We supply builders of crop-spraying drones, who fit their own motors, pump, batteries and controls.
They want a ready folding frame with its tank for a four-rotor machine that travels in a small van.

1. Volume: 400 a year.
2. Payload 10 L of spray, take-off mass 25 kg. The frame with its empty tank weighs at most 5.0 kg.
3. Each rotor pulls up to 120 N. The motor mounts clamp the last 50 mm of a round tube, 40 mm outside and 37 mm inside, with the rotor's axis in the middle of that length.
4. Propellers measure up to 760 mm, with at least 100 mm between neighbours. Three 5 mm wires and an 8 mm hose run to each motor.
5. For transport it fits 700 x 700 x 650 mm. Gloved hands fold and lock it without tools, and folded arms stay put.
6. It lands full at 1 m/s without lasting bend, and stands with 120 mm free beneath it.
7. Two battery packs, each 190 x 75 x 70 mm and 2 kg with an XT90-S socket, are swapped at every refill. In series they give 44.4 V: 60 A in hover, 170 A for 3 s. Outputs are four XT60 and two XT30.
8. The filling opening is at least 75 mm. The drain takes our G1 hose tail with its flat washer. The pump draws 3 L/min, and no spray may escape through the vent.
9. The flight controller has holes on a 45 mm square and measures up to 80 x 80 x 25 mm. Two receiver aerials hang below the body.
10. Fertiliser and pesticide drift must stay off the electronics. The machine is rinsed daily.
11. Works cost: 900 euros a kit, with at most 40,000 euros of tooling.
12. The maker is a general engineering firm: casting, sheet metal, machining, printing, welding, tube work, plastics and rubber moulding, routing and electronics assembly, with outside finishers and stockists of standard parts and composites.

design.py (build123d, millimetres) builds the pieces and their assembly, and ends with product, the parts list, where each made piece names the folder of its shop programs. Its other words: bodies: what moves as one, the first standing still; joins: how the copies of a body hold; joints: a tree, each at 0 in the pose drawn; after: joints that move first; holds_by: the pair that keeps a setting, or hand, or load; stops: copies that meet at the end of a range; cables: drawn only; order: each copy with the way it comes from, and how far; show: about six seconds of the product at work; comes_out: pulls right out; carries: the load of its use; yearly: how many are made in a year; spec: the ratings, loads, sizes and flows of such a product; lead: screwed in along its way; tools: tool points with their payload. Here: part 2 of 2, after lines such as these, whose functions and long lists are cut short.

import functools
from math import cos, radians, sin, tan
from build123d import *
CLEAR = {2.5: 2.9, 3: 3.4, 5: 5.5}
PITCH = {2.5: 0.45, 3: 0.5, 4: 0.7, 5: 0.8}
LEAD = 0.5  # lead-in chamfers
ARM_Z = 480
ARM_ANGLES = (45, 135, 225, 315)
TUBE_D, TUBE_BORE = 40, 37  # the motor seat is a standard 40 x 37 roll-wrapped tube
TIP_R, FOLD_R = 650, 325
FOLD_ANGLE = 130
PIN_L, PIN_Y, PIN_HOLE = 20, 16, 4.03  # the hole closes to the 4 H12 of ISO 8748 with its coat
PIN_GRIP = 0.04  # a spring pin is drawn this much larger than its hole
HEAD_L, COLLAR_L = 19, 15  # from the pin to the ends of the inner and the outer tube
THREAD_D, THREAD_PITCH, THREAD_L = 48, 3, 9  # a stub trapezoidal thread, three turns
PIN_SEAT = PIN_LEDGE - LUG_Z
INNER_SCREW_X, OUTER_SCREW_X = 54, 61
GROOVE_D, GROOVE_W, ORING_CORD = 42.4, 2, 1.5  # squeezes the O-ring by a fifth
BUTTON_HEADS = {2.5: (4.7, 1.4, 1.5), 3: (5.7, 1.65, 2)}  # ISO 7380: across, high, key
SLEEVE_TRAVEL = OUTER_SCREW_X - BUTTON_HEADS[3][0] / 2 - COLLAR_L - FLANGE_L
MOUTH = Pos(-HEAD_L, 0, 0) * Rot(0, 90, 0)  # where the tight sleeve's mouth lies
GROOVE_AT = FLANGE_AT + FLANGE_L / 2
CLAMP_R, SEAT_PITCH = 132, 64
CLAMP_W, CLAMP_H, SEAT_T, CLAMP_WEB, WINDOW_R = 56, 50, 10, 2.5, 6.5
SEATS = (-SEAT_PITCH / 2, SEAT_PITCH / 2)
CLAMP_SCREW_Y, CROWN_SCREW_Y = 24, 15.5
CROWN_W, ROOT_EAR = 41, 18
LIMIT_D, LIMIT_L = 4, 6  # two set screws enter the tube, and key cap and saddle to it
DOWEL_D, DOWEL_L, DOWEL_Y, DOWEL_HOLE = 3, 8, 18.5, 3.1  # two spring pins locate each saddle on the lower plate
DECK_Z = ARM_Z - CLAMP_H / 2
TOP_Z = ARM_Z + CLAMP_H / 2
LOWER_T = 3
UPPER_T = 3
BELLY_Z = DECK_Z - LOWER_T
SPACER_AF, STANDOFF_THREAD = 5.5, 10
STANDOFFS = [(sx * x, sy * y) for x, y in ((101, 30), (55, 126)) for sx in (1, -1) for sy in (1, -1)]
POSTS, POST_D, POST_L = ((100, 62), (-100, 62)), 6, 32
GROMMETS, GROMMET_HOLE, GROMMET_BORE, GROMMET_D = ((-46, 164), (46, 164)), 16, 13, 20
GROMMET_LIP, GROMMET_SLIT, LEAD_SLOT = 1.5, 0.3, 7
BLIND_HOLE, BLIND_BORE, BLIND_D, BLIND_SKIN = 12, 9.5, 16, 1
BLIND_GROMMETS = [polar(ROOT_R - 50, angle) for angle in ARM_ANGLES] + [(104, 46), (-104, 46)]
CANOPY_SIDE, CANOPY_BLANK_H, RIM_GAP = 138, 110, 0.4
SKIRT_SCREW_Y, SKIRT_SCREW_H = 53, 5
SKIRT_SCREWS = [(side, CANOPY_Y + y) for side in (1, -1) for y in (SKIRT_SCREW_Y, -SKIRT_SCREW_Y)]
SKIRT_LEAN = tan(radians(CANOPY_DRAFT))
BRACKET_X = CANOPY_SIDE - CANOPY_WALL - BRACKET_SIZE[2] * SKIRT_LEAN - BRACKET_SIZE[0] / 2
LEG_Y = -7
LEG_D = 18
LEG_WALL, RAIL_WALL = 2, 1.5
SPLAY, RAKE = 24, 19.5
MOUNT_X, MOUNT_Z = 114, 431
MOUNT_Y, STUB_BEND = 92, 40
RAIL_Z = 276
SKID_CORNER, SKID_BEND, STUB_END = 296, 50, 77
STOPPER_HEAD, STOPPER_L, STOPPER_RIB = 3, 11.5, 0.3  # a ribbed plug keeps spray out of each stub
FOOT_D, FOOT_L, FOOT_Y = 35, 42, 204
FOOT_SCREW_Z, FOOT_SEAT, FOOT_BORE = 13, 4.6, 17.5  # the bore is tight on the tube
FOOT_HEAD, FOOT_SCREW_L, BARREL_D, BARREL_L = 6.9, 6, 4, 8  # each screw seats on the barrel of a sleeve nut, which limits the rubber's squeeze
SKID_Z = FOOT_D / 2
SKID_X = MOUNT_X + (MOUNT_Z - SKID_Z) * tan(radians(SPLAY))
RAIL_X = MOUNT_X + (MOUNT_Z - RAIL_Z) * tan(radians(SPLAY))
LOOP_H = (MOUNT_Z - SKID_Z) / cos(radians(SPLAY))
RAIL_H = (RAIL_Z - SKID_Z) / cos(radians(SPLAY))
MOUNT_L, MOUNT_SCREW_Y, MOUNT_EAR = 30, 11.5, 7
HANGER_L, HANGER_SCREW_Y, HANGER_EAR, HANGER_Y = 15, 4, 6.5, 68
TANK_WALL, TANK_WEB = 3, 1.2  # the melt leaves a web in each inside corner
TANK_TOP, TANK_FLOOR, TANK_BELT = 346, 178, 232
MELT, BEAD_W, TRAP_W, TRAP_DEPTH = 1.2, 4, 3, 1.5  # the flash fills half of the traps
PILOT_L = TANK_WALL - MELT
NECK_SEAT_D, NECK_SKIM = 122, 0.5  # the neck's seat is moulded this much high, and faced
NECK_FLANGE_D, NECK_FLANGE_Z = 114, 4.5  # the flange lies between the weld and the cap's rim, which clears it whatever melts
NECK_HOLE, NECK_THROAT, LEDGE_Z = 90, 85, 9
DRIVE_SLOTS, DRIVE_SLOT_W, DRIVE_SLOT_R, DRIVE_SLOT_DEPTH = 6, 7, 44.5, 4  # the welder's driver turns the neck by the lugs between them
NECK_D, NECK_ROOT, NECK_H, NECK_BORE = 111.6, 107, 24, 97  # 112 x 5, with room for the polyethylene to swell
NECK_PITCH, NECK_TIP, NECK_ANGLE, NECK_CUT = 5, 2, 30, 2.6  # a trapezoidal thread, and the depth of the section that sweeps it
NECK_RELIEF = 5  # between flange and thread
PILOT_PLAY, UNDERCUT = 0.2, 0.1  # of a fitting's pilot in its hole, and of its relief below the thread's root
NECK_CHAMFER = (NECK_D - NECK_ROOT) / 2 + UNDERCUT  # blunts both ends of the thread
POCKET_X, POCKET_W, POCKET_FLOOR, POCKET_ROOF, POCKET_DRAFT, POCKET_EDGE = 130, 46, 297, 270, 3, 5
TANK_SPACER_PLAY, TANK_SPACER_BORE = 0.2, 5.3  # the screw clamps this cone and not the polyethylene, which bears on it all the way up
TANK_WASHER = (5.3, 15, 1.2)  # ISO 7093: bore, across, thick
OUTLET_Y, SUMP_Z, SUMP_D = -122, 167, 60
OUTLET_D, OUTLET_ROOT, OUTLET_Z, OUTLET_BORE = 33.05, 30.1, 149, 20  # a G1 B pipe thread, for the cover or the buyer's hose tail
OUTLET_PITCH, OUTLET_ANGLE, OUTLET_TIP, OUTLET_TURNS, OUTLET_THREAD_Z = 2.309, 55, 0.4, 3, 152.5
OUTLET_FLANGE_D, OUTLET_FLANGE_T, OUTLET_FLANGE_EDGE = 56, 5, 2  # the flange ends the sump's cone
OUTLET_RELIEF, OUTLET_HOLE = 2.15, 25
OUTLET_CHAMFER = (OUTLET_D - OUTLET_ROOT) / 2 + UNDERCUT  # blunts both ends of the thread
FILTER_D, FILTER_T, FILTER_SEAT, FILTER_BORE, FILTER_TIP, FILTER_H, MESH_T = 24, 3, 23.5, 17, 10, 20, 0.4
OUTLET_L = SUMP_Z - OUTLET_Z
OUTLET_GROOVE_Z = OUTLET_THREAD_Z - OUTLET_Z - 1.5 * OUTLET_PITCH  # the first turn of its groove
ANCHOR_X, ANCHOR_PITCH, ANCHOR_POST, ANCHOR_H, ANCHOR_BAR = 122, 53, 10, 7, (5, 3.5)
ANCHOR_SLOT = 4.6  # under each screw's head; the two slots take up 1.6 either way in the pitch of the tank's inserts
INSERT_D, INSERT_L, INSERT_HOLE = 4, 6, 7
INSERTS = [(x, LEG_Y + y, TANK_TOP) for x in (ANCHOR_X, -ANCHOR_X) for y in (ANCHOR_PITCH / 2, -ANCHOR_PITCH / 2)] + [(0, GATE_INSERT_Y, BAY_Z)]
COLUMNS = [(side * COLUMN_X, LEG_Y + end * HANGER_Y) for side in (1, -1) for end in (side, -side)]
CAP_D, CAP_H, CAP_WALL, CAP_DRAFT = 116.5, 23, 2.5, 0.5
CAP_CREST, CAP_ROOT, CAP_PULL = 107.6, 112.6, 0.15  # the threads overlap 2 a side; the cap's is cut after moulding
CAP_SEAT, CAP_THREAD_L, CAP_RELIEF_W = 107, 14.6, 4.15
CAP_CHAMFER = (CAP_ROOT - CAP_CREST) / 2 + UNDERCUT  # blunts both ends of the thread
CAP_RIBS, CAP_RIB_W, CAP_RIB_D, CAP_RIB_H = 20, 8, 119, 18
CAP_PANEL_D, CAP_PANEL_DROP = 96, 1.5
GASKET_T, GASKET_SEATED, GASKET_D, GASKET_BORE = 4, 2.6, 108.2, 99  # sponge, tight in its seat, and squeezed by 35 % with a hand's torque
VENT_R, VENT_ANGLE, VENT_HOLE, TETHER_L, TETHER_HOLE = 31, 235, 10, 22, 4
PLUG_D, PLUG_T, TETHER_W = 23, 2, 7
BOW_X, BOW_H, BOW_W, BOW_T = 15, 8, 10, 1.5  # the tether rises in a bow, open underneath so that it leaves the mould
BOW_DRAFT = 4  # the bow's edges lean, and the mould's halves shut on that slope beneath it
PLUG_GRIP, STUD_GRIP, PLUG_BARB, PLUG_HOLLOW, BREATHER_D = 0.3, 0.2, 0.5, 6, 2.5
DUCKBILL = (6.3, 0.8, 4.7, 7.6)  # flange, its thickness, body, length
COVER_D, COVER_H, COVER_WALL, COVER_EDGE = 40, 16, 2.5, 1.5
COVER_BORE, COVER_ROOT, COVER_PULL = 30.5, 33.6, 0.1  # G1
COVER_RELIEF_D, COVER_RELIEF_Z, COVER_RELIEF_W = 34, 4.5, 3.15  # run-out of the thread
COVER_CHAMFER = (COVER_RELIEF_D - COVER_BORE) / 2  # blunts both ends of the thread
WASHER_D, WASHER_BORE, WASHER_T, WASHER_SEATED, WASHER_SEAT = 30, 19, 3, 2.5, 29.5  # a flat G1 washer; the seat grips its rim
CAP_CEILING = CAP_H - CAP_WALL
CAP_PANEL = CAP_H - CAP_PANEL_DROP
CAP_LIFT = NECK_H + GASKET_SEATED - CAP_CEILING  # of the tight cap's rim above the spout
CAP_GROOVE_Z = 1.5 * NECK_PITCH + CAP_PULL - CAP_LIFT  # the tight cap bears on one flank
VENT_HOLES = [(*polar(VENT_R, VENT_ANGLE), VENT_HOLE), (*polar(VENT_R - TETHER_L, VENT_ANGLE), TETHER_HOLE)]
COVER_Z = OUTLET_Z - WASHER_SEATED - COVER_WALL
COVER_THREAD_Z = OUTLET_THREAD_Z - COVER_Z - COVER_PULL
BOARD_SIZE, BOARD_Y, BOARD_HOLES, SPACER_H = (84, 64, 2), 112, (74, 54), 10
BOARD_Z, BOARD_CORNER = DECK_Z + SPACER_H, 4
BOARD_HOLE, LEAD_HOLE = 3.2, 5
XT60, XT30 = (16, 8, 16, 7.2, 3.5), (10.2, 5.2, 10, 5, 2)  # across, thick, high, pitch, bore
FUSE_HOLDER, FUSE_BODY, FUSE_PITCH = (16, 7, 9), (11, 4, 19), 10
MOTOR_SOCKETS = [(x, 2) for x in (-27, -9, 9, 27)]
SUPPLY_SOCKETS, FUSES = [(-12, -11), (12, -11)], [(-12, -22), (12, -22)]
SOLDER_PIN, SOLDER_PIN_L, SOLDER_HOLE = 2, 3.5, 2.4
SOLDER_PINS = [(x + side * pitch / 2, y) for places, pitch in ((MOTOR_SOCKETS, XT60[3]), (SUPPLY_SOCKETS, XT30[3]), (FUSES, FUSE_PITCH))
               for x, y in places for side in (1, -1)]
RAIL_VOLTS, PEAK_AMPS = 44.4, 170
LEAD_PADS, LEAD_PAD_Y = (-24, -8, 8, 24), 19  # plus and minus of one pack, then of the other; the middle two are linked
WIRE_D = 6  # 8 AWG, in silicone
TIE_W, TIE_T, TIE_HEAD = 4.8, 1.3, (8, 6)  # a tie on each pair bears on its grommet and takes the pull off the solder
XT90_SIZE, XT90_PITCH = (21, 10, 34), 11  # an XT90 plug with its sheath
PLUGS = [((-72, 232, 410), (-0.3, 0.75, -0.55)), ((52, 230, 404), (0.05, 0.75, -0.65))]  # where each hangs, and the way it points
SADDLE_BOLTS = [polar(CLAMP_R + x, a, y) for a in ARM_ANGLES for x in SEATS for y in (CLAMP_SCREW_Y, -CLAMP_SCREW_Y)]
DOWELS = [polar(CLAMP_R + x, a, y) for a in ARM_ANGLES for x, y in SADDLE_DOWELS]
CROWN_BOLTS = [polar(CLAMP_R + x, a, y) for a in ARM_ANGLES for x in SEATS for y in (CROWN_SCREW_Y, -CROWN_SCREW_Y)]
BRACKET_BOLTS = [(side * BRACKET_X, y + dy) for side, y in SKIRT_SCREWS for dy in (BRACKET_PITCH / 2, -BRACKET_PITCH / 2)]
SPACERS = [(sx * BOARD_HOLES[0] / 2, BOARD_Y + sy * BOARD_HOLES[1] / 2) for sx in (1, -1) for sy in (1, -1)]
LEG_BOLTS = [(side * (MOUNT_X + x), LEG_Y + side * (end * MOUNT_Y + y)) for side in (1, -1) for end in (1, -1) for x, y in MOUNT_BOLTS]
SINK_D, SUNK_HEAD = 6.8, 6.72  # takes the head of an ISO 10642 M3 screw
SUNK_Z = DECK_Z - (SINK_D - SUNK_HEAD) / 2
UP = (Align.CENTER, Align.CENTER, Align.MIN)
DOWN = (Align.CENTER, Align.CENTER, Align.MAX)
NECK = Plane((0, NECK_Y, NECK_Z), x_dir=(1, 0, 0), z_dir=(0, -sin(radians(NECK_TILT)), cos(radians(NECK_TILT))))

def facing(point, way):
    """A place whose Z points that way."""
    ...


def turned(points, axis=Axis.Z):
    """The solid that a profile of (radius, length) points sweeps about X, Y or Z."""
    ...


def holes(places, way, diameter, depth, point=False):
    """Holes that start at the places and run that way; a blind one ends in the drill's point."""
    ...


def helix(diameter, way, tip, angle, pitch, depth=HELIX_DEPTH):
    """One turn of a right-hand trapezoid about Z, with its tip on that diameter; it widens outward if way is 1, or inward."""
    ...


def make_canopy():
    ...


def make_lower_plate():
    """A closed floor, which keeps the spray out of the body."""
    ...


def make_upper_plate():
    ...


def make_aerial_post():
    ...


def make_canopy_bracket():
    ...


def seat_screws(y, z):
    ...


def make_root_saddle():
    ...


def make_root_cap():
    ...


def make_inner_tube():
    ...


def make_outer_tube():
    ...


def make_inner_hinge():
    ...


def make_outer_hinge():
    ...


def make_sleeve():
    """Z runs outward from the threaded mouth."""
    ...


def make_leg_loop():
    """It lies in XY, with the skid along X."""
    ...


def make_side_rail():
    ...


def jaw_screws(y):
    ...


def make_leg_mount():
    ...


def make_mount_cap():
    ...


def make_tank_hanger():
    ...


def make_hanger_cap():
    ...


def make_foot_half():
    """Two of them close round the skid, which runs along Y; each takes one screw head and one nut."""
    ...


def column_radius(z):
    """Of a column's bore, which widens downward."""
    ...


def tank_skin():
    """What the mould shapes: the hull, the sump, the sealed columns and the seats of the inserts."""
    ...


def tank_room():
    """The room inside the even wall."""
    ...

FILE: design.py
def make_tank():
    with BuildPart() as tank:
        add(tank_skin())
        add(tank_room(), mode=Mode.SUBTRACT)
        with BuildSketch(NECK):
            Circle(NECK_SEAT_D / 2)
        extrude(amount=2 * NECK_SKIM, mode=Mode.SUBTRACT)
        with BuildSketch(NECK):
            Circle(NECK_HOLE / 2)
        extrude(amount=-2 * TANK_WALL, mode=Mode.SUBTRACT)
        add(holes([(0, OUTLET_Y, SUMP_Z)], (0, 0, 1), OUTLET_HOLE, 2 * TANK_WALL), mode=Mode.SUBTRACT)
    return tank.part


def flash_traps(hole):
    """The radii of the two grooves beside the weld bead of a fitting for that hole."""
    pilot = (hole - PILOT_PLAY) / 2
    return [(r, r + TRAP_W) for r in (pilot, pilot + TRAP_W + BEAD_W)]


def weld_face(hole, flange):
    """(radius, height above the tank's face) from the pilot's end outward: pilot, trap, bead, trap and rim."""
    (pilot, bead_in), (bead_out, rim), floor = *flash_traps(hole), MELT + TRAP_DEPTH
    return [(pilot - LEAD, -PILOT_L), (pilot, LEAD - PILOT_L), (pilot, floor), (bead_in, floor), (bead_in, 0), (bead_out, 0), (bead_out, floor),
            (rim, floor), (rim, MELT), (flange / 2, MELT)]


def make_filler_neck():
    """Z = 0 is the seat on the spout; the pilot below it enters the opening."""
    r, relief, bore, throat, start = NECK_D / 2, NECK_ROOT / 2 - UNDERCUT, NECK_BORE / 2, NECK_THROAT / 2, NECK_FLANGE_Z + NECK_RELIEF
    with BuildPart() as neck:
        add(turned([(bore, start), (relief, start), (r, start + NECK_CHAMFER), (r, NECK_H - NECK_CHAMFER), (relief, NECK_H), (bore + LEAD, NECK_H), (bore, NECK_H - LEAD)]))
        turn = helix(NECK_ROOT, 1, NECK_TIP, NECK_ANGLE, NECK_PITCH, NECK_CUT)
        for k in range(6):
            add(Pos(0, 0, k * NECK_PITCH) * turn, mode=Mode.SUBTRACT)
        add(turned([(throat, -PILOT_L), *weld_face(NECK_HOLE, NECK_FLANGE_D), (NECK_FLANGE_D / 2, NECK_FLANGE_Z), (relief, NECK_FLANGE_Z), (relief, start),
                    (bore, start), (bore, LEDGE_Z), (throat, LEDGE_Z)]))
        with BuildSketch(Plane.XY.offset(LEDGE_Z)):
            with PolarLocations(DRIVE_SLOT_R - DRIVE_SLOT_W / 2, DRIVE_SLOTS):
                SlotCenterToCenter(DRIVE_SLOT_W, DRIVE_SLOT_W)
        extrude(amount=-DRIVE_SLOT_DEPTH, mode=Mode.SUBTRACT)
    return neck.part


def make_outlet():
    """Z runs up from the face that seals, in which the strainer has its seat. The welder's driver screws onto its thread."""
    r, relief, bore, flange, seat = OUTLET_D / 2, OUTLET_ROOT / 2 - UNDERCUT, OUTLET_BORE / 2, OUTLET_FLANGE_D / 2, FILTER_SEAT / 2
    under = OUTLET_L - OUTLET_FLANGE_T
    end = under - OUTLET_RELIEF
    with BuildPart() as outlet:
        add(turned([(bore, FILTER_T), (seat, FILTER_T), (seat, LEAD), (seat + LEAD, 0), (relief, 0), (r, OUTLET_CHAMFER), (r, end - OUTLET_CHAMFER),
                    (relief, end), (bore, end)]))
        turn = helix(OUTLET_ROOT, 1, OUTLET_TIP, OUTLET_ANGLE, OUTLET_PITCH)
        for k in range(-1, OUTLET_TURNS + 2):
            add(Pos(0, 0, OUTLET_GROOVE_Z + k * OUTLET_PITCH) * turn, mode=Mode.SUBTRACT)
        add(turned([(bore, end), (relief, end), (relief, under), (flange - OUTLET_FLANGE_EDGE, under),
                    (flange, under + OUTLET_FLANGE_EDGE), *[(u, OUTLET_L - v) for u, v in weld_face(OUTLET_HOLE, OUTLET_FLANGE_D)[::-1]], (bore, OUTLET_L + PILOT_L)]))
    return outlet.part


def cap_outside():
    r, panel = CAP_D / 2, CAP_PANEL_D / 2
    with BuildPart() as cap:
        add(turned([(0, 0), (r, 0), (r - CAP_H * tan(radians(CAP_DRAFT)), CAP_H), (panel + 1, CAP_H), (panel - 1, CAP_PANEL), (0, CAP_PANEL)]))
        fillet(cap.edges().group_by(Axis.Z)[-1].sort_by(SortBy.LENGTH)[-1], 3)
        with BuildSketch():
            with PolarLocations(CAP_RIB_D / 2 - 1.5, CAP_RIBS):
                RectangleRounded(3, CAP_RIB_W, 1)
        extrude(amount=CAP_RIB_H, taper=1)
    return cap.part


def cap_inside():
    """As moulded: a plain bore, the channel that holds the gasket, and the room under the panel."""
    seat, wall, roof = CAP_SEAT / 2, GASKET_BORE / 2, CAP_PANEL - CAP_WALL
    with BuildPart() as room:
        add(turned([(0, 0), (seat + CAP_CEILING * tan(radians(CAP_DRAFT)), 0), (seat, CAP_CEILING), (wall, CAP_CEILING), (wall - 0.5, roof), (0, roof)]))
        fillet(room.edges().group_by(Axis.Z)[-1], CAP_WALL / 4)
    return room.part


def cap_blank():
    with BuildPart() as cap:
        add(cap_outside())
        add(cap_inside(), mode=Mode.SUBTRACT)
        for x, y, diameter in VENT_HOLES:
            add(holes([(x, y, CAP_H)], (0, 0, -1), diameter, CAP_H), mode=Mode.SUBTRACT)
    return cap.part


def make_filler_cap():
    crest, relief, top = CAP_CREST / 2, CAP_ROOT / 2 + UNDERCUT, CAP_THREAD_L + CAP_RELIEF_W
    with BuildPart() as cap:
        add(cap_blank())
        add(turned([(0, 0), (relief, 0), (crest, CAP_CHAMFER), (crest, CAP_THREAD_L - CAP_CHAMFER), (relief, CAP_THREAD_L), (relief, top), (0, top)]), mode=Mode.SUBTRACT)
        turn = helix(CAP_ROOT, -1, NECK_TIP, NECK_ANGLE, NECK_PITCH, NECK_CUT)
        with BuildPart(mode=Mode.SUBTRACT):
            add([Pos(0, 0, CAP_GROOVE_Z + k * NECK_PITCH) * turn for k in range(-1, 3)])
            split(bisect_by=Plane.XY.offset(top - 1), keep=Keep.BOTTOM)
    return cap.part


def make_cap_gasket():
    with BuildPart() as gasket:
        with BuildSketch():
            Circle(GASKET_D / 2)
            Circle(GASKET_BORE / 2, mode=Mode.SUBTRACT)
        extrude(amount=GASKET_T)
    return gasket.part


def tether_bow(inset=0):
    """The bow as a solid, drawn in by inset."""
    with BuildPart() as bow:
        with BuildSketch(Plane.XZ):
            with Locations((BOW_X, 0)):
                SlotOverall(2 * (BOW_H - inset), BOW_W - 2 * inset, rotation=90)
        extrude(amount=TETHER_W, both=True)
        with BuildSketch(Plane.YZ.offset(BOW_X)):
            Trapezoid(TETHER_W, 2 * BOW_H, 90 - BOW_DRAFT, align=(Align.CENTER, Align.MIN))
        extrude(amount=BOW_W, both=True, mode=Mode.INTERSECT)
    return bow.part


def make_vent_plug():
    """A stopper that holds the vent valve, on a tether whose stud stays in the cap. Z = 0 lies on the cap."""
    with BuildPart() as plug:
        with BuildSketch():
            Circle(PLUG_D / 2)
            with Locations((TETHER_L / 2 + 1, 0)):
                RectangleRounded(TETHER_L + TETHER_W, TETHER_W, 2)
            with Locations((BOW_X, 0)):
                Rectangle(BOW_W - 2 * BOW_T, TETHER_W, mode=Mode.SUBTRACT)
            with Locations((-PLUG_D / 2, 0)):
                Circle(TETHER_W / 2)
        extrude(amount=PLUG_T)
        add(tether_bow())
        add(tether_bow(BOW_T), mode=Mode.SUBTRACT)
        for x, r in ((0, VENT_HOLE / 2 + PLUG_GRIP), (TETHER_L, TETHER_HOLE / 2 + STUD_GRIP)):
            with Locations((x, 0, 0)):
                add(turned([(0, 0), (r, 0), (r, -CAP_WALL), (r + PLUG_BARB, -CAP_WALL), (r + PLUG_BARB, -CAP_WALL - LEAD),
                            (r - 0.6, -CAP_WALL - 2.5), (0, -CAP_WALL - 2.5)]))
        add(holes([(0, 0, PLUG_T)], (0, 0, -1), BREATHER_D, 2 * PLUG_T), mode=Mode.SUBTRACT)
        add(holes([(0, 0, 0)], (0, 0, -1), PLUG_HOLLOW, 3 * CAP_WALL), mode=Mode.SUBTRACT)
    return plug.part


def make_outlet_cover():
    """Its outside is knurled for the fingers."""
    r, bore, relief, top = COVER_D / 2, COVER_BORE / 2, COVER_RELIEF_D / 2, COVER_RELIEF_Z + COVER_RELIEF_W
    with BuildPart() as cover:
        add(turned([(0, 0), (r - COVER_EDGE, 0), (r, COVER_EDGE), (r, COVER_H - LEAD), (r - LEAD, COVER_H), (relief, COVER_H), (bore, COVER_H - COVER_CHAMFER),
                    (bore, top + COVER_CHAMFER), (relief, top), (relief, COVER_RELIEF_Z), (WASHER_SEAT / 2, COVER_RELIEF_Z), (WASHER_SEAT / 2, COVER_WALL), (0, COVER_WALL)]))
        turn = helix(COVER_ROOT, -1, OUTLET_TIP, OUTLET_ANGLE, OUTLET_PITCH)
        for k in range(-1, OUTLET_TURNS + 1):
            add(Pos(0, 0, COVER_THREAD_Z + k * OUTLET_PITCH) * turn, mode=Mode.SUBTRACT)
    return cover.part


def make_tank_spacer():
    """It has the taper of its column, and goes in from below."""
    with BuildPart() as spacer:
        Cone(*[column_radius(z) - TANK_SPACER_PLAY for z in (POCKET_ROOF, POCKET_FLOOR)], POCKET_FLOOR - POCKET_ROOF, align=UP)
        Hole(TANK_SPACER_BORE / 2)
    return spacer.part


def make_strap_anchor():
    posts = [(0, y) for y in (ANCHOR_PITCH / 2, -ANCHOR_PITCH / 2)]
    with BuildPart() as anchor:
        with BuildSketch():
            with Locations(*posts):
                Circle(ANCHOR_POST / 2)
        extrude(amount=ANCHOR_H)
        with BuildSketch(Plane.XY.offset(ANCHOR_H)):
            add(anchor_outline())
        extrude(amount=-ANCHOR_BAR[1])
        with BuildSketch():
            with Locations(*posts):
                SlotOverall(ANCHOR_SLOT, CLEAR[3], rotation=90)
        extrude(amount=ANCHOR_H, mode=Mode.SUBTRACT)
    return anchor.part


def anchor_outline():
    with BuildSketch() as sketch:
        Rectangle(ANCHOR_BAR[0], ANCHOR_PITCH)
        with Locations((0, ANCHOR_PITCH / 2), (0, -ANCHOR_PITCH / 2)):
            Circle(ANCHOR_POST / 2)
        fillet(sketch.vertices().sort_by_distance((0, 0))[:4], 3.5)
    return sketch.sketch


# ---------------------------------------------------------------- power board and bought parts


def make_power_board():
    with BuildPart() as board:
        with BuildSketch():
            RectangleRounded(*BOARD_SIZE[:2], BOARD_CORNER)
            with GridLocations(*BOARD_HOLES, 2, 2):
                Circle(BOARD_HOLE / 2, mode=Mode.SUBTRACT)
            with Locations(*[(x, LEAD_PAD_Y) for x in LEAD_PADS]):
                Circle(LEAD_HOLE / 2, mode=Mode.SUBTRACT)
            with Locations(*SOLDER_PINS):
                Circle(SOLDER_HOLE / 2, mode=Mode.SUBTRACT)
        extrude(amount=BOARD_SIZE[2])
    return board.part


def make_power_socket(width, thick, high, pitch, bore):
    """An upright XT socket. Z = 0 lies on the board, and its pins go through; the chamfered side is minus."""
    with BuildPart() as socket:
        with BuildSketch() as keyed_end:
            Rectangle(width, thick)
            chamfer(keyed_end.vertices().group_by(Axis.X)[-1], thick / 4)
        extrude(amount=high)
        with BuildSketch(Plane.XY.offset(high)):
            with GridLocations(pitch, 0, 2, 1):
                Circle(bore / 2)
        extrude(amount=-0.7 * high, mode=Mode.SUBTRACT)
        with GridLocations(pitch, 0, 2, 1):
            Cylinder(SOLDER_PIN / 2, SOLDER_PIN_L, align=DOWN)
    return socket.part


def make_fuse():
    """A blade fuse in its holder, which stands on the board as the sockets do."""
    with BuildPart() as fuse:
        Box(*FUSE_HOLDER, align=UP)
        Box(*FUSE_BODY, align=UP)
        with GridLocations(FUSE_PITCH, 0, 2, 1):
            Cylinder(SOLDER_PIN / 2, SOLDER_PIN_L, align=DOWN)
    return fuse.part


def ring(bore, outside, height):
    return turned([(bore / 2, 0), (outside / 2, 0), (outside / 2, height), (bore / 2, height)])


def keyed(profile, top, key, depth):
    """A turned screw with its hexagon socket."""
    with BuildPart() as screw:
        add(turned(profile))
        with BuildSketch(Plane.XY.offset(top)):
            RegularPolygon(key / 2, 6, major_radius=False)
        extrude(amount=-depth, mode=Mode.SUBTRACT)
    return screw.part


def shank(d, length):
    return [(0, -length), (0.38 * d, -length), (d / 2, 0.12 * d - length)]


def make_button_screw(d, length):
    across, high, key = BUTTON_HEADS[d]
    head = [(d / 2, 0), (across / 2, 0), (across / 2, 0.15 * high), (0.45 * across, 0.4 * high), (0.35 * across, 0.78 * high), (0.22 * across, high), (0, high)]
    return keyed(shank(d, length) + head, high, key, 0.6 * high)


def make_cap_screw(d, length):
    across, key = {2.5: (4.5, 2), 3: (5.5, 2.5), 5: (8.5, 4)}[d]
    return keyed(shank(d, length) + [(d / 2, 0), (across / 2, 0), (across / 2, 0.9 * d), (across / 2 - 0.1 * d, d), (0, d)], d, key, 0.55 * d)


def make_sunk_screw():
    return keyed(shank(3, 8) + [(1.5, 1.5 - SUNK_HEAD / 2), (SUNK_HEAD / 2, 0), (0, 0)], 0, 2, 1.2)


def make_set_screw():
    return keyed(shank(LIMIT_D, LIMIT_L) + [(LIMIT_D / 2, 0), (0, 0)], 0, 2, 2.3)


def make_flanged_screw():
    across, high, key = BUTTON_HEADS[3]
    head = [(1.5, 0), (FOOT_HEAD / 2, 0), (FOOT_HEAD / 2, 0.4 * high), (0.45 * across, 0.4 * high), (0.35 * across, 0.78 * high), (0.22 * across, high), (0, high)]
    return keyed(shank(3, FOOT_SCREW_L) + head, high, key, 0.6 * high)


def make_sleeve_nut():
    """Its barrel hangs from the head, as a screw's shank does."""
    _, high, key = BUTTON_HEADS[3]
    r, head = BARREL_D / 2, FOOT_HEAD / 2
    return keyed([(0, -1), (1.5, -1), (1.5, -BARREL_L), (r, -BARREL_L), (r, 0), (head, 0), (head, high - 1), (head - 1, high), (0, high)], high, key, high)


def make_spring_pin(hole, length):
    """A coiled pin as it sits, with a swaged lead-in at each end."""
    r, bore = (hole + PIN_GRIP) / 2, hole / 4
    return turned([(bore, 0), (r - 0.2, 0), (r, 1), (r, length - 1), (r - 0.2, length), (bore, length)])


def make_o_ring():
    with BuildPart() as o_ring:
        Torus((TUBE_D + ORING_CORD) / 2, ORING_CORD / 2)
    return o_ring.part


def make_insert():
    return turned([(1.5, 0), (1.5, -INSERT_L), (INSERT_D / 2, -INSERT_L), (INSERT_D / 2, 0)])


def make_spacer(length, thread):
    """A hexagon spacer, tapped from both ends."""
    with BuildPart() as spacer:
        with BuildSketch():
            RegularPolygon(SPACER_AF / 2, 6, major_radius=False)
        extrude(amount=length)
        add(holes([(0, 0, 0)], (0, 0, 1), 3, thread) + holes([(0, 0, length)], (0, 0, -1), 3, thread), mode=Mode.SUBTRACT)
    return spacer.part


def make_grommet():
    """Its slit faces away from the plate's slot."""
    bore, waist, lip = GROMMET_BORE / 2, GROMMET_HOLE / 2, GROMMET_D / 2
    with BuildPart() as grommet:
        add(turned([(bore, -GROMMET_LIP), (lip - 1, -GROMMET_LIP), (lip, 0), (waist, 0), (waist, LOWER_T), (lip, LOWER_T),
                    (lip - 1, LOWER_T + GROMMET_LIP), (bore, LOWER_T + GROMMET_LIP)]))
        Box(GROMMET_SLIT, GROMMET_D, GROMMET_D, align=(Align.CENTER, Align.MAX, Align.CENTER), mode=Mode.SUBTRACT)
    return grommet.part


def make_blind_grommet():
    """Its skin is pierced smaller than the hose or lead that passes it."""
    bore, waist, lip = BLIND_BORE / 2, BLIND_HOLE / 2, BLIND_D / 2
    return turned([(0, 0), (bore, 0), (bore, -GROMMET_LIP), (lip - 1, -GROMMET_LIP), (lip, 0), (waist, 0), (waist, LOWER_T), (lip, LOWER_T),
                   (lip - 1, LOWER_T + GROMMET_LIP), (bore, LOWER_T + GROMMET_LIP), (bore, BLIND_SKIN), (0, BLIND_SKIN)])


def make_tube_plug():
    """Z runs into the tube; its ribs are larger than the bore."""
    r, head = LEG_D / 2 - LEG_WALL, LEG_D / 2
    root, crest = r - 2 * STOPPER_RIB, r + STOPPER_RIB
    ribs = [point for z in (3, 6, 9) for point in ((root, z - 1), (crest, z - 1), (crest, z), (root, z + 1))]
    return turned([(0, -STOPPER_HEAD), (head - 1, -STOPPER_HEAD), (head, 1 - STOPPER_HEAD), (head, 0), (root, 0), *ribs,
                   (r - 1, STOPPER_L), (r - 2, STOPPER_L), (r - 2, 0), (0, 0)])


def make_cable_tie():
    """Drawn tight round a pair of leads."""
    across, long = WIRE_D + 0.2, 2 * WIRE_D + 0.4
    with BuildPart() as tie:
        with BuildSketch():
            SlotOverall(long + 2 * TIE_T, across + 2 * TIE_T)
            with Locations((0, -across / 2)):
                Rectangle(*TIE_HEAD, align=(Align.CENTER, Align.MAX))
            SlotOverall(long, across, mode=Mode.SUBTRACT)
        extrude(amount=TIE_W)
    return tie.part


def make_vent_valve():
    """A duckbill; it hangs from its flange."""
    flange, thick, body, length = DUCKBILL
    with BuildPart() as valve:
        with BuildSketch(Plane.XY.offset(-length / 2)):
            Circle(body / 2)
        with BuildSketch(Plane.XY.offset(-length)):
            Ellipse(body / 2, 0.5)
        loft()
        add(turned([(0, -length / 2), (body / 2, -length / 2), (body / 2, -thick), (flange / 2, -thick), (flange / 2, 0), (body / 2 - 0.6, 0),
                    (body / 2 - 0.6, 0.5 - length / 2), (0, 0.5 - length / 2)]))
    return valve.part


def make_filter_washer():
    """A rubber washer that carries a cone of mesh."""
    bore, tip = FILTER_BORE / 2, FILTER_TIP / 2  # the mesh, a third open, is drawn as a skin
    return turned([(FILTER_D / 2, 0), (FILTER_D / 2, FILTER_T), (bore + MESH_T, FILTER_T), (tip + MESH_T, FILTER_H), (0, FILTER_H), (0, FILTER_H - MESH_T),
                   (tip, FILTER_H - MESH_T), (bore, FILTER_T), (bore, 0)])


def make_battery_plug():
    """Z runs from the wires' end to the mouth. As on every XT plug the chamfered side is minus; it lies at +X."""
    width, thick, length = XT90_SIZE
    with BuildPart() as plug:
        with BuildSketch():
            RectangleRounded(width + 1.5, thick + 2, 2)
        extrude(amount=0.4 * length)
        with BuildSketch() as keyed_end:
            Rectangle(width, thick)
            chamfer(keyed_end.vertices().group_by(Axis.X)[-1], 3)
        extrude(amount=length)
        with BuildSketch(Plane.XY.offset(length)):
            offset(keyed_end.sketch, -1, kind=Kind.INTERSECTION)
            with GridLocations(XT90_PITCH, 0, 2, 1):
                Circle(2.25, mode=Mode.SUBTRACT)
        extrude(amount=-10, mode=Mode.SUBTRACT)
    return plug.part


# ---------------------------------------------------------------- places

ARMS = [Pos(0, 0, ARM_Z) * Rot(0, 0, angle) for angle in ARM_ANGLES]
FOLDS = [arm * Pos(FOLD_R, 0, 0) for arm in ARMS]
CLAMPS = [arm * Pos(CLAMP_R, 0, 0) for arm in ARMS]
SLEEVES = [fold * MOUTH for fold in FOLDS]
SIDES = [Pos(0, LEG_Y, 0) * Rot(0, 0, angle) for angle in (0, 180)]
LOOPS = [side * Pos(SKID_X, 0, SKID_Z) * Rot(0, -SPLAY, 0) * Location(Plane.YZ) for side in SIDES]
MOUNTS = [side * Pos(MOUNT_X, end * MOUNT_Y, MOUNT_Z) for side in SIDES for end in (1, -1)]
HANGERS = [side * Pos(RAIL_X, end * HANGER_Y, RAIL_Z) for side in SIDES for end in (1, -1)]
FEET = [side * Pos(SKID_X, end * FOOT_Y, SKID_Z) * Rot(0, turn, 0) for side in SIDES for end in (1, -1) for turn in (-90, 90)]
BRACKETS = [Pos(side * BRACKET_X, y, DECK_Z) * Rot(0, 0, 90 - 90 * side) for side, y in SKIRT_SCREWS]
CAP = Location(NECK) * Pos(0, 0, CAP_LIFT)
VENT = CAP * Pos(*VENT_HOLES[0][:2], CAP_PANEL) * Rot(0, 0, VENT_ANGLE + 180)
COVER = Pos(0, OUTLET_Y, COVER_Z)
PLUG_PLACES = [Location(Plane(at, x_dir=Vector(0, 0, 1).cross(Vector(way)) * -1, z_dir=way)) for at, way in PLUGS]
SKIRT_HEAD_X = CANOPY_SIDE - (SKIRT_SCREW_H - BUTTON_HEADS[2.5][0] / 2) * SKIRT_LEAN - BRACKET_X
OUT, FLIP = Rot(0, 90, 0), Rot(180, 0, 0)

if __name__ == "__main__":
    saddle, root_cap, standoff, post, bracket = make_root_saddle(), make_root_cap(), make_spacer(CLAMP_H, STANDOFF_THREAD), make_aerial_post(), make_canopy_bracket()
    inner_tube, outer_tube, inner_hinge, outer_hinge, sleeve = make_inner_tube(), make_outer_tube(), make_inner_hinge(), make_outer_hinge(), make_sleeve()
    loop, rail, mount, mount_cap, foot = make_leg_loop(), make_side_rail(), make_leg_mount(), make_mount_cap(), make_foot_half()
    hanger, hanger_cap, anchor, tank_spacer = make_tank_hanger(), make_hanger_cap(), make_strap_anchor(), make_tank_spacer()
    tube_plug, tie = make_tube_plug(), make_cable_tie()
    pin, dowel, o_ring, tank_washer = make_spring_pin(PIN_HOLE, PIN_L), make_spring_pin(DOWEL_D, DOWEL_L), make_o_ring(), ring(*TANK_WASHER)
    insert, spacer, grommet, plug = make_insert(), make_spacer(SPACER_H, SPACER_H), make_grommet(), make_battery_plug()
    blind_grommet, motor_socket, supply_socket, fuse = make_blind_grommet(), make_power_socket(*XT60), make_power_socket(*XT30), make_fuse()
    foot_screw, sleeve_nut = make_flanged_screw(), make_sleeve_nut()
    m3x5, m3x6, m3x8, m3x10, m3x12 = (make_button_screw(3, length) for length in (5, 6, 8, 10, 12))
    skirt_screw, hanger_screw = make_button_screw(2.5, 8), make_button_screw(2.5, 12)
    clamp_screw, jaw_screw, tank_screw, sunk_screw, set_screw = make_cap_screw(3, 25), make_cap_screw(3, 12), make_cap_screw(5, 40), make_sunk_screw(), make_set_screw()
    assembly = Compound(children=[
        Pos(0, 0, BELLY_Z) * make_lower_plate(),  # Lower plate-1
        Pos(0, 0, TOP_Z) * make_upper_plate(),  # Upper plate-1
        make_canopy(),  # Canopy-1
        *[place * saddle for place in CLAMPS],  # Root saddle
        *[Pos(x, y, BELLY_Z) * dowel for x, y in DOWELS],  # Saddle pin
        *[place * root_cap for place in CLAMPS],  # Root cap
        *[Pos(x, y, DECK_Z) * standoff for x, y in STANDOFFS],  # Standoff
        *[Pos(x, y, BELLY_Z - POST_L) * post for x, y in POSTS],  # Aerial post
        *[place * bracket for place in BRACKETS],  # Canopy bracket
        *[Pos(x, y, BELLY_Z) * FLIP * m3x10 for x, y in SADDLE_BOLTS + STANDOFFS + BRACKET_BOLTS],  # Belly screw
        *[Pos(x, y, SUNK_Z) * sunk_screw for x, y in POSTS],  # Post screw
        *[Pos(x, y, TOP_Z + UPPER_T) * m3x8 for x, y in CROWN_BOLTS + STANDOFFS],  # Deck screw
        *[place * Pos(*spot) * clamp_screw for place in CLAMPS for spot in seat_screws(CLAMP_SCREW_Y, ROOT_EAR)],  # Clamp screw

        *[place * Rot(turn, 0, 0) * Pos(SEATS[0], 0, TUBE_BORE / 2 + LIMIT_L) * set_screw for turn in (0, 180) for place in CLAMPS],  # Limit screw
        *[place * Pos(SKIRT_HEAD_X, 0, SKIRT_SCREW_H) * OUT * skirt_screw for place in BRACKETS],  # Canopy screw
        Pos(0, BOARD_Y, BOARD_Z) * make_power_board(),  # Power board-1
        *[Pos(x, BOARD_Y + y, BOARD_Z + BOARD_SIZE[2]) * motor_socket for x, y in MOTOR_SOCKETS],  # Motor socket
        *[Pos(x, BOARD_Y + y, BOARD_Z + BOARD_SIZE[2]) * supply_socket for x, y in SUPPLY_SOCKETS],  # Supply socket
        Pos(FUSES[0][0], BOARD_Y + FUSES[0][1], BOARD_Z + BOARD_SIZE[2]) * fuse,  # Pump fuse-1
        Pos(FUSES[1][0], BOARD_Y + FUSES[1][1], BOARD_Z + BOARD_SIZE[2]) * fuse,  # Avionics fuse-1
        *[Pos(x, y, DECK_Z) * spacer for x, y in SPACERS],  # Board spacer
        *[Pos(x, y, BELLY_Z) * FLIP * m3x8 for x, y in SPACERS],  # Spacer screw
        *[Pos(x, y, BOARD_Z + BOARD_SIZE[2]) * m3x6 for x, y in SPACERS],  # Board screw
        *[Pos(x, y, BELLY_Z) * grommet for x, y in GROMMETS],  # Grommet
        *[Pos(x, y, BELLY_Z) * blind_grommet for x, y in BLIND_GROMMETS],  # Blind grommet
        *[Pos(x, y, DECK_Z + GROMMET_LIP) * tie for x, y in GROMMETS],  # Cable tie
        *[place * plug for place in PLUG_PLACES],  # Battery plug
        *[place * inner_tube for place in FOLDS],  # Inner tube
        *[place * inner_hinge for place in FOLDS],  # Inner hinge
        *[place * outer_hinge for place in FOLDS],  # Outer hinge
        *[place * outer_tube for place in FOLDS],  # Outer tube
        *[place * sleeve for place in SLEEVES],  # Sleeve
        *[place * Pos(0, 0, GROOVE_AT) * o_ring for place in SLEEVES],  # Sleeve ring
        *[place * Pos(0, PIN_Y, PIN_SEAT) * pin for place in FOLDS],  # Hinge pin
        *[place * Rot(turn, 0, 0) * Pos(x, 0, TUBE_D / 2) * m3x5 for place in FOLDS for x in (-INNER_SCREW_X, OUTER_SCREW_X) for turn in (0, 180)],  # Tube screw
        *[place * loop for place in LOOPS],  # Leg loop
        *[place * Pos(0, RAIL_H, 0) * rail for place in LOOPS],  # Side rail
        *[place * facing((end * STUB_END, LOOP_H, 0), (end, 0, 0)) * tube_plug for place in LOOPS for end in (1, -1)],  # Tube plug
        *[place * mount for place in MOUNTS],  # Leg mount
        *[place * mount_cap for place in MOUNTS],  # Mount cap
        *[Pos(x, y, SUNK_Z) * sunk_screw for x, y in LEG_BOLTS],  # Mount bolt
        *[place * Pos(MOUNT_EAR, y, z) * OUT * jaw_screw for place in MOUNTS for y, z in jaw_screws(MOUNT_SCREW_Y)],  # Mount screw
        *[place * foot for place in FEET],  # Foot half
        *[place * Pos(BARREL_L / 2, 0, FOOT_SCREW_Z) * OUT * foot_screw for place in FEET],  # Foot screw
        *[place * Pos(BARREL_L / 2, 0, -FOOT_SCREW_Z) * OUT * sleeve_nut for place in FEET],  # Foot nut
        make_tank(),  # Tank-1
        Location(NECK) * make_filler_neck(),  # Filler neck-1
        Pos(0, OUTLET_Y, OUTLET_Z) * make_outlet(),  # Outlet-1
        Pos(0, OUTLET_Y, OUTLET_Z) * make_filter_washer(),  # Filter washer-1
        *[place * hanger for place in HANGERS],  # Tank hanger
        *[place * hanger_cap for place in HANGERS],  # Hanger cap
        *[place * Pos(HANGER_EAR, y, z) * OUT * hanger_screw for place in HANGERS for y, z in jaw_screws(HANGER_SCREW_Y)],  # Hanger screw
        *[Pos(x, y, POCKET_ROOF) * tank_spacer for x, y in COLUMNS],  # Tank spacer
        *[Pos(x, y, POCKET_FLOOR) * tank_washer for x, y in COLUMNS],  # Tank washer
        *[Pos(x, y, POCKET_FLOOR + TANK_WASHER[2]) * tank_screw for x, y in COLUMNS],  # Tank screw
        *[Pos(*at) * insert for at in INSERTS],  # Tank insert
        *[Pos(x, LEG_Y, TANK_TOP) * anchor for x in (ANCHOR_X, -ANCHOR_X)],  # Strap anchor
        *[Pos(x, y, z + ANCHOR_H) * m3x12 for x, y, z in INSERTS[:4]],  # Anchor screw
        CAP * make_filler_cap(),  # Filler cap-1
        CAP * Pos(0, 0, CAP_CEILING - GASKET_T) * make_cap_gasket(),  # Cap gasket-1
        VENT * make_vent_plug(),  # Vent plug-1
        VENT * make_vent_valve(),  # Vent valve-1
        COVER * make_outlet_cover(),  # Outlet cover-1
        COVER * Pos(0, 0, COVER_WALL) * ring(WASHER_BORE, WASHER_D, WASHER_T),  # Cover washer-1
    ])


def copies(name, count, first=1):
    return [f"{name}-{k}" for k in range(first, first + count)]


def share(name, each, k):
    """The copies that belong to the k-th arm or leg, counted from 0."""
    return copies(name, each, each * k + 1)


def at(place, x=0, y=0, z=0):
    return list((place * Pos(x, y, z)).position)


def way(place, x=0, y=0, z=0):
    return list((place * Pos(x, y, z)).position - place.position)


def put(names, origin=None, travel=40):
    step = {"put": [names] if isinstance(names, str) else names}
    return step | {"from": list(origin), "travel": travel} if origin else step


def made(folder, material, finish, **more):
    return {"folder": folder, "material": material, "finish": finish, **more}


def m3_thread(male, start, end):
    return {"male": male, "d": 3, "pitch": PITCH[3], "from": [0, 0, start], "to": [0, 0, end]}


ABOVE, BELOW = (0, 0, 1), (0, 0, -1)
ALLOY = "aluminium 6061-T6"
BLACK = "#161616 anodised aluminium"


def arm_steps(k):
    n, fold = k + 1, FOLDS[k]
    outward, inward = way(fold, 1), way(fold, -1)
    screws = share("Tube screw", 4, k)
    return [
        {"group": f"saddle {n}", "steps": [put(f"Root saddle-{n}"), put(share("Saddle pin", 2, k), BELOW), put(f"Limit screw-{n + len(ARMS)}", BELOW)]},
        {"group": f"sleeve {n}", "steps": [put(f"Sleeve-{n}"), put(f"Sleeve ring-{n}", outward)]},
        {"group": f"arm {n}", "steps": [
            put(f"Inner hinge-{n}"), put(f"Outer hinge-{n}", outward), put(f"Hinge pin-{n}", ABOVE),
            put(f"Inner tube-{n}", inward, 60), put(f"Outer tube-{n}", outward, 70),
            {"put": [f"@sleeve {n}"], "path": [way(fold, 4 * THREAD_PITCH), way(fold, TIP_R - FOLD_R + HEAD_L)], "lead": THREAD_PITCH, "at": at(fold)},
            put(screws[::2], ABOVE, 15), put(screws[1::2], BELOW, 15)]},
    ]


def leg_steps(k):
    n, loop = k + 1, LOOPS[k]
    halves, screws, nuts = (share(name, 4, k) for name in ("Foot half", "Foot screw", "Foot nut"))
    return [{"group": f"leg {n}", "steps": [
        put(f"Leg loop-{n}"), {"put": [f"Side rail-{n}"], "path": [way(loop, 0, -60), way(loop, 0, 0, 40)]},
        *[put(name, way(loop, end), 20) for name, end in zip(share("Tube plug", 2, k), (-1, 1))],
        put(halves[::2], ABOVE), put(halves[1::2], BELOW), put(nuts[::2], ABOVE), put(nuts[1::2], BELOW), put(screws[::2], ABOVE), put(screws[1::2], BELOW)]}]


def clamp_steps(cap, screw, k):
    outward = way(SIDES[k], 1)
    return [put(share(cap, 2, k), outward), put(share(screw, 8, k), outward, 20)]


def battery_lead(k, finish):
    """From its pad in a loop down through the tie and the grommet, and back to its pole of the plug: red to the square side at -X, black to the chamfered one."""
    pole, (gx, gy), plug = 2 * (k % 2) - 1, GROMMETS[k // 2], PLUG_PLACES[k // 2]
    pad = (LEAD_PADS[k], BOARD_Y + LEAD_PAD_Y, BOARD_Z + BOARD_SIZE[2])
    hole = (gx + pole * (WIRE_D / 2 + 0.1), gy, BELLY_Z + LOWER_T / 2)
    tie = (*hole[:2], DECK_Z + GROMMET_LIP + TIE_W)
    crest = ((pad[0] + hole[0]) / 2, (pad[1] + hole[1]) / 2, pad[2] + 24)
    run = Vector(hole[0] - pad[0], hole[1] - pad[1]).normalized()
    return {"d": WIRE_D, "finish": finish, "through": [
        ["frame", list(pad), list(ABOVE)], ["frame", list(crest), list(run)], ["frame", list(tie), list(BELOW)],
        ["frame", list(hole), list(BELOW)], ["frame", at(plug, pole * XT90_PITCH / 2), way(plug, 0, 0, 1)]]}


ARM_NUMBERS = range(1, len(ARMS) + 1)
UNSCREWED = 360 * SLEEVE_TRAVEL / THREAD_PITCH
CAP_TURNS, COVER_TURNS = 4, 5
BOARD_PARTS = copies("Motor socket", len(MOTOR_SOCKETS)) + copies("Supply socket", len(SUPPLY_SOCKETS)) + ["Pump fuse-1", "Avionics fuse-1"]
STAINLESS = "stainless steel"

product = {
    "name": "Four-arm folding spray drone frame, 10 L",
    "yearly": 400,
    "pieces": {
        "Lower plate": made("lower_plate", "phenolic laminate", "#1b1b1d plastic"),
        "Upper plate": made("upper_plate", "phenolic laminate", "#1b1b1d plastic"),
        "Canopy": made("canopy", "ABS", "#c3c6d2 paint"),
        "Root saddle": made("root_saddle", ALLOY, BLACK),
        "Root cap": made("root_cap", ALLOY, BLACK),
        "Aerial post": made("aerial_post", ALLOY, BLACK),
        "Canopy bracket": made("canopy_bracket", ALLOY, BLACK),
        "Power board": made("power_board", "FR4", "#1c6b3c plastic"),
        "Inner hinge": made("inner_hinge", ALLOY, BLACK),
        "Outer hinge": made("outer_hinge", ALLOY, BLACK),
        "Sleeve": made("sleeve", ALLOY, BLACK),
        "Leg loop": made("leg_loop", ALLOY, "#141414 paint"),
        "Side rail": made("side_rail", ALLOY, "#141414 paint"),
        "Leg mount": made("leg_mount", ALLOY, BLACK),
        "Mount cap": made("mount_cap", ALLOY, BLACK),
        "Foot half": made("foot_half", "rubber EPDM", "black rubber"),
        "Tank": made("tank", "HDPE", "#f3f1f4 plastic"),  # translucent
        "Filler neck": made("filler_neck", "HDPE", "#f3f1f4 plastic"),
        "Outlet": made("outlet", "HDPE", "#f3f1f4 plastic"),
        "Tank hanger": made("tank_hanger", ALLOY, BLACK),
        "Hanger cap": made("hanger_cap", ALLOY, BLACK),
        "Tank spacer": made("tank_spacer", ALLOY, BLACK),
        "Strap anchor": made("strap_anchor", ALLOY, BLACK),
        "Filler cap": made("filler_cap", "PP", "#0a74ee plastic"),
        "Cap gasket": made("cap_gasket", "foam", "black rubber"),  # closed-cell EPDM sponge
        "Vent plug": made("vent_plug", "silicone", "#f4f6f2 plastic"),
        "Outlet cover": made("outlet_cover", "acetal (POM)", "#f3f1f4 plastic"),
        "Inner tube": {"bought": "roll-wrapped carbon fibre tube 40 x 37, cut to 221 and drilled", "material": "carbon fibre", "finish": "#232122 plastic", "grams": 62},
        "Outer tube": {"bought": "roll-wrapped carbon fibre tube 40 x 37, cut to 310 and drilled", "material": "carbon fibre", "finish": "#232122 plastic", "grams": 87},
        "Sleeve ring": {"bought": "ORING 40x1.5", "material": "rubber NBR"},
        "Hinge pin": {"bought": "heavy-duty coiled spring pin 4 x 20 to ISO 8748", "material": "stainless steel 420", "finish": STAINLESS, "grams": 1.5},
        "Saddle pin": {"bought": "coiled spring pin 3 x 8 to ISO 8750", "material": "stainless steel 420", "finish": STAINLESS, "grams": 0.3},
        # Every screw and nut is set with medium threadlocker
        **{name: {"bought": size, "finish": STAINLESS} for name, size in {
            "Belly screw": "ISO7380 M3x10", "Post screw": "ISO10642 M3x8", "Deck screw": "ISO7380 M3x8", "Spacer screw": "ISO7380 M3x8",
            "Board screw": "ISO7380 M3x6", "Tube screw": "ISO7380 M3x5", "Anchor screw": "ISO7380 M3x12", "Canopy screw": "ISO7380 M2.5x8",
            "Hanger screw": "ISO7380 M2.5x12", "Clamp screw": "ISO4762 M3x25", "Mount screw": "ISO4762 M3x12",
            "Tank screw": "ISO4762 M5x40", "Mount bolt": "ISO10642 M3x8", "Limit screw": "ISO4026 M4x6"}.items()},
        "Foot screw": {"bought": "flanged button head screw M3 x 6 to ISO 7380-2", "material": "stainless steel 304", "finish": "blackened steel", "grams": 0.6,
                       "threads": [m3_thread(True, 0, -FOOT_SCREW_L)]},
        "Foot nut": {"bought": "sleeve nut M3, barrel 4 x 8, with hexagon socket", "material": "stainless steel 304", "finish": "blackened steel", "grams": 0.8,
                     "threads": [m3_thread(False, -BARREL_L, -1)]},
        "Standoff": {"bought": "aluminium hexagon spacer M3 x 50", "material": ALLOY, "finish": "#a3182c anodised aluminium", "grams": 3.2,
                     "threads": [m3_thread(False, 0, STANDOFF_THREAD), m3_thread(False, CLAMP_H, CLAMP_H - STANDOFF_THREAD)]},
        "Tank washer": {"bought": "large washer 5.3 x 15 x 1.2 to ISO 7093", "material": "stainless steel 304", "finish": STAINLESS, "grams": 1.5},
        "Tank insert": {"bought": "INSERT M3x6"},
        "Board spacer": {"bought": "brass hexagon spacer M3 x 10", "material": "brass", "finish": "brass", "grams": 1.6, "threads": [m3_thread(False, 0, SPACER_H)]},
        "Grommet": {"bought": "split rubber grommet 13 x 16 x 3", "material": "rubber", "finish": "black rubber", "grams": 1},
        "Blind grommet": {"bought": "blind rubber grommet for a 12 mm hole in 3 mm plate", "material": "rubber", "finish": "black rubber", "grams": 0.6},
        "Motor socket": {"bought": "XT60 socket for a board, upright", "material": "PA6", "finish": "#ffc21a plastic", "grams": 3.5},
        "Supply socket": {"bought": "XT30 socket for a board, upright", "material": "PA6", "finish": "#ffc21a plastic", "grams": 1},
        **{f"{use} fuse": {"bought": f"mini blade fuse {amps} A, 58 V DC, in a holder for a board", "material": "PA6", "finish": "black plastic", "grams": 2.5}
           for use, amps in (("Pump", 5), ("Avionics", 3))},
        "Cable tie": {"bought": "cable tie 4.8 x 120, trimmed", "material": "PA6", "finish": "black plastic", "grams": 0.5},
        "Tube plug": {"bought": "ribbed rubber plug for tube 18 x 2", "material": "rubber EPDM", "finish": "black rubber", "grams": 1.5},
        "Vent valve": {"bought": "silicone duckbill valve 6.3 x 7.6", "material": "silicone", "finish": "#f4f6f2 plastic", "grams": 0.1},  # lets air in and no spray out
        "Battery plug": {"bought": "XT90 male plug 90 A with sheath, for the XT90-S anti-spark socket of a pack", "material": "PA6", "finish": "#ffc21a plastic", "grams": 9},
        "Filter washer": {"bought": "G3/4 EPDM filter washer with a strainer cone of 50 mesh stainless gauze", "material": "rubber EPDM", "finish": "black rubber", "grams": 2},
        "Cover washer": {"bought": "G1 flat EPDM washer 30 x 19 x 3", "material": "rubber EPDM", "finish": "black rubber", "grams": 1.5},
    },
    "bodies": {
        "frame": ["Lower plate-1"],
        **{f"outer arm {n}": [f"Outer hinge-{n}", f"Outer tube-{n}", *share("Tube screw", 4, n - 1)[2:]] for n in ARM_NUMBERS},
        **{f"sleeve {n}": [f"Sleeve-{n}", f"Sleeve ring-{n}"] for n in ARM_NUMBERS},
        "filler cap": ["Filler cap-1", "Cap gasket-1", "Vent plug-1", "Vent valve-1"],
        "outlet cover": ["Outlet cover-1", "Cover washer-1"],
    },
    "joins": [
        *[[f"{half} hinge-{n}", f"{half} tube-{n}", "glue"] for half in ("Inner", "Outer") for n in ARM_NUMBERS],
        *[[f"Hinge pin-{n}", f"Inner hinge-{n}", "press"] for n in ARM_NUMBERS],
        *[[f"Saddle pin-{k + 1}", f"Root saddle-{k // 2 + 1}", "press"] for k in range(len(DOWELS))],
        *[[f"Root cap-{n}", f"Inner tube-{n}", "clamp"] for n in ARM_NUMBERS],
        # TIG, with 4643 filler, which hardens: each welded frame is solution treated, quenched, trued and aged to T6 before its powder coat
        *[[f"Side rail-{n}", f"Leg loop-{n}", "weld"] for n in (1, 2)],  # the fillets of 3 are not drawn
        *[[f"Mount cap-{k + 1}", f"Leg loop-{k // 2 + 1}", "clamp"] for k in range(len(MOUNTS))],
        *[[f"Hanger cap-{k + 1}", f"Side rail-{k // 2 + 1}", "clamp"] for k in range(len(HANGERS))],
        *[[f"Foot half-{k + 1}", f"Leg loop-{k // 4 + 1}", "clamp"] for k in range(len(FEET))],
        *[[name, "Tank-1", "press"] for name in copies("Tank insert", len(INSERTS))],  # knurled, and set hot
        *[[f"Tube plug-{k + 1}", f"Leg loop-{k // 2 + 1}", "press"] for k in range(len(MOUNTS))],
        *[[name, "Tank-1", "weld"] for name in ("Filler neck-1", "Outlet-1")],  # spin-welded
        ["Filter washer-1", "Outlet-1", "press"],
        ["Cover washer-1", "Outlet cover-1", "press"],
        ["Cap gasket-1", "Filler cap-1", "press"],
        ["Vent valve-1", "Vent plug-1", "press"],
        ["Vent plug-1", "Filler cap-1", "snap"],
        *[[name, "Power board-1", "glue"] for name in BOARD_PARTS],  # soldered
    ],
    "joints": [
        # The sleeve draws the two joint faces together; unlocked or folded, the spring pin's friction holds the arm
        *[{"name": f"fold {n}", "type": "hinge", "on": "frame", "moves": f"outer arm {n}", "at": at(fold, 0, PIN_Y), "axis": list(ABOVE),
           "range": [0, FOLD_ANGLE], "after": {f"sleeve {n}": UNSCREWED}, "holds_by": [f"Hinge pin-{n}", f"Outer hinge-{n}"]} for n, fold in zip(ARM_NUMBERS, FOLDS)],
        # Its thread is on the inner hinge and lets go after three turns; it then slides on its O-ring as far as the tube screws
        *[{"name": f"sleeve {n}", "type": "screw", "on": f"outer arm {n}", "moves": f"sleeve {n}", "at": at(fold), "axis": way(fold, 1),
           "pitch": THREAD_PITCH, "range": [0, UNSCREWED], "comes_out": True} for n, fold in zip(ARM_NUMBERS, FOLDS)],
        {"name": "filler cap", "type": "screw", "on": "frame", "moves": "filler cap", "at": at(CAP), "axis": way(CAP, 0, 0, 1), "pitch": NECK_PITCH,
         "range": [0, 360 * CAP_TURNS], "comes_out": True},
        {"name": "outlet cover", "type": "screw", "on": "frame", "moves": "outlet cover", "at": at(COVER), "axis": list(BELOW), "pitch": OUTLET_PITCH,
         "range": [0, 360 * COVER_TURNS], "comes_out": True},
    ],
    "stops": [{"joint": f"fold {n}", "at": angle, "between": [f"Outer hinge-{n}", f"Inner hinge-{n}"]} for n in ARM_NUMBERS for angle in (0, FOLD_ANGLE)],
    # One rail: 44.4 V from two six-cell 16 Ah packs in series; 60 A in hover and 170 A for seconds at twice that thrust.
    # Each pack reaches the power board by its own XT90 plug and two 8 AWG leads; the board links one's minus to the other's plus.
    # With one pack in, the free plug is only a gap in the load's circuit: bridging its pins can't short that pack, and no pack charges the other.
    # Hover takes two thirds of the plugs' 90 A; 3 s at the peak warm their 0.3 milliohm contacts by 14 K, and the leads by 7 K.
    # The 5.6 ohm contact in the second pack's XT90-S socket charges the capacitors before the main contact closes.
    # The board feeds four XT60 sockets for the motor controllers (42 A each at the peak), unfused as on any multirotor, and two XT30 sockets
    # behind fuses of 5 A and 3 A for pump and avionics. The buyer adds the packs.
    # The kit has no motor, brake, encoder, sensor or switch; pulling either plug cuts the rail.
    "cables": [battery_lead(k, finish) for k, finish in enumerate(["#d81e1e rubber", "black rubber"] * 2)],
    "order": [
        *[step for k in range(len(ARMS)) for step in arm_steps(k)], *leg_steps(0), *leg_steps(1),
        {"group": "vent", "steps": [put("Vent plug-1"), put("Vent valve-1", way(CAP, 0, 0, -1))]},
        {"group": "filler cap", "steps": [put("Filler cap-1"), put("Cap gasket-1", way(CAP, 0, 0, -1)), put("@vent", way(CAP, 0, 0, 1))]},
        {"group": "outlet cover", "steps": [put("Outlet cover-1"), put("Cover washer-1", ABOVE)]},
        {"group": "tank", "steps": [
            put("Tank-1"), put("Filler neck-1", way(CAP, 0, 0, 1)), put("Outlet-1", BELOW), put("Filter washer-1", BELOW),
            put(copies("Tank insert", len(INSERTS)), ABOVE), put(copies("Strap anchor", 2), ABOVE), put(copies("Anchor screw", 4), ABOVE),
            put(copies("Tank spacer", 4), BELOW, 100), put(copies("Tank hanger", 4), BELOW, 100),
            put(copies("Tank washer", 4), ABOVE, 60), put(copies("Tank screw", 4), ABOVE, 100),
            {"put": ["@outlet cover"], "path": [way(COVER, 0, 0, -COVER_TURNS * OUTLET_PITCH), [0, 0, -20]], "lead": OUTLET_PITCH, "at": at(COVER)},
            {"put": ["@filler cap"], "path": [way(CAP, 0, 0, CAP_TURNS * NECK_PITCH), way(CAP, 0, 0, 30)], "lead": NECK_PITCH, "at": at(CAP)}]},
        {"group": "board", "steps": [put("Power board-1"), put(BOARD_PARTS, ABOVE)]},
        put("Lower plate-1"),
        put(copies("Leg mount", 4), BELOW), put(copies("Mount bolt", len(LEG_BOLTS)), ABOVE),
        put(copies("Aerial post", 2), BELOW), put(copies("Post screw", 2), ABOVE),
        put([f"@saddle {n}" for n in ARM_NUMBERS] + copies("Standoff", 8) + copies("Canopy bracket", 4) + copies("Board spacer", 4), ABOVE, 60),
        put(copies("Belly screw", len(SADDLE_BOLTS + STANDOFFS + BRACKET_BOLTS)) + copies("Spacer screw", 4), BELOW, 60),
        # The leads and plugs come soldered to the board, and are laid into the plate's two slots; the split grommets follow.
        # Neutral silicone sealant then fills the gaps round the leads and the slots' open ends
        put("@board", ABOVE, 60), put(copies("Board screw", 4), ABOVE, 60), put(copies("Battery plug", 2), (0, 1, 0)),
        put(copies("Grommet", 2), ABOVE), put(copies("Cable tie", 2), ABOVE), put(copies("Blind grommet", len(BLIND_GROMMETS)), ABOVE),
        *[put(f"@arm {n}", ABOVE, 80) for n in ARM_NUMBERS],
        put(copies("Root cap", 4), ABOVE), put(copies("Limit screw", 4), ABOVE), put(copies("Clamp screw", 16), ABOVE),
        put("Upper plate-1", ABOVE), put(copies("Deck screw", len(CROWN_BOLTS + STANDOFFS)), ABOVE),
        put("@leg 1", (1, 0, 0), 200), *clamp_steps("Mount cap", "Mount screw", 0),
        put("@tank", (-1, 0, 0), 400), *clamp_steps("Hanger cap", "Hanger screw", 0),
        put("@leg 2", (-1, 0, 0), 200), *clamp_steps("Mount cap", "Mount screw", 1), *clamp_steps("Hanger cap", "Hanger screw", 1),
        put("Canopy-1", ABOVE, 110), put(copies("Canopy screw", 2), (1, 0, 0), 20), put(copies("Canopy screw", 2, 3), (-1, 0, 0), 20),
    ],
    "show": [
        {"move": {f"sleeve {n}": UNSCREWED for n in ARM_NUMBERS}, "seconds": 1.2},
        {"move": {f"fold {n}": FOLD_ANGLE for n in ARM_NUMBERS}, "seconds": 1.5},
        {"move": {f"fold {n}": 0 for n in ARM_NUMBERS}, "seconds": 1.5},
        {"move": {f"sleeve {n}": 0 for n in ARM_NUMBERS}, "seconds": 1.2},
        {"move": {"filler cap": 360 * CAP_TURNS, "outlet cover": 360 * COVER_TURNS}, "seconds": 0.8},
        {"move": {"filler cap": 0, "outlet cover": 0}, "seconds": 0.8},
    ],
    "tools": [{"on": "Tank-1", "at": [0, LEG_Y, TANK_BELT], "payload_kg": 10}],
    "carries": [{"on": ["Tank-1"], "newtons": 150}],  # 10 L of spray and the battery
    "spec": {
        "grams": 5000,
        "volts": RAIL_VOLTS,
        "size": [950, 950, 550],
        "loads": [{"on": "Outer tube-1", "newtons": 120, "way": list(ABOVE), "at": at(ARMS[0], TIP_R - 25)}],  # twice a rotor's thrust in hover at 25 kg
        "flows": [{"of": "water", "bar": 0.02, "in": at(CAP, 0, 0, 5), "out": [0, OUTLET_Y, COVER_Z - COVER_H],
                   "open": {"outlet cover": 360 * COVER_TURNS}, "shut": {"outlet cover": 0}, "bore": 8}],
    },
}
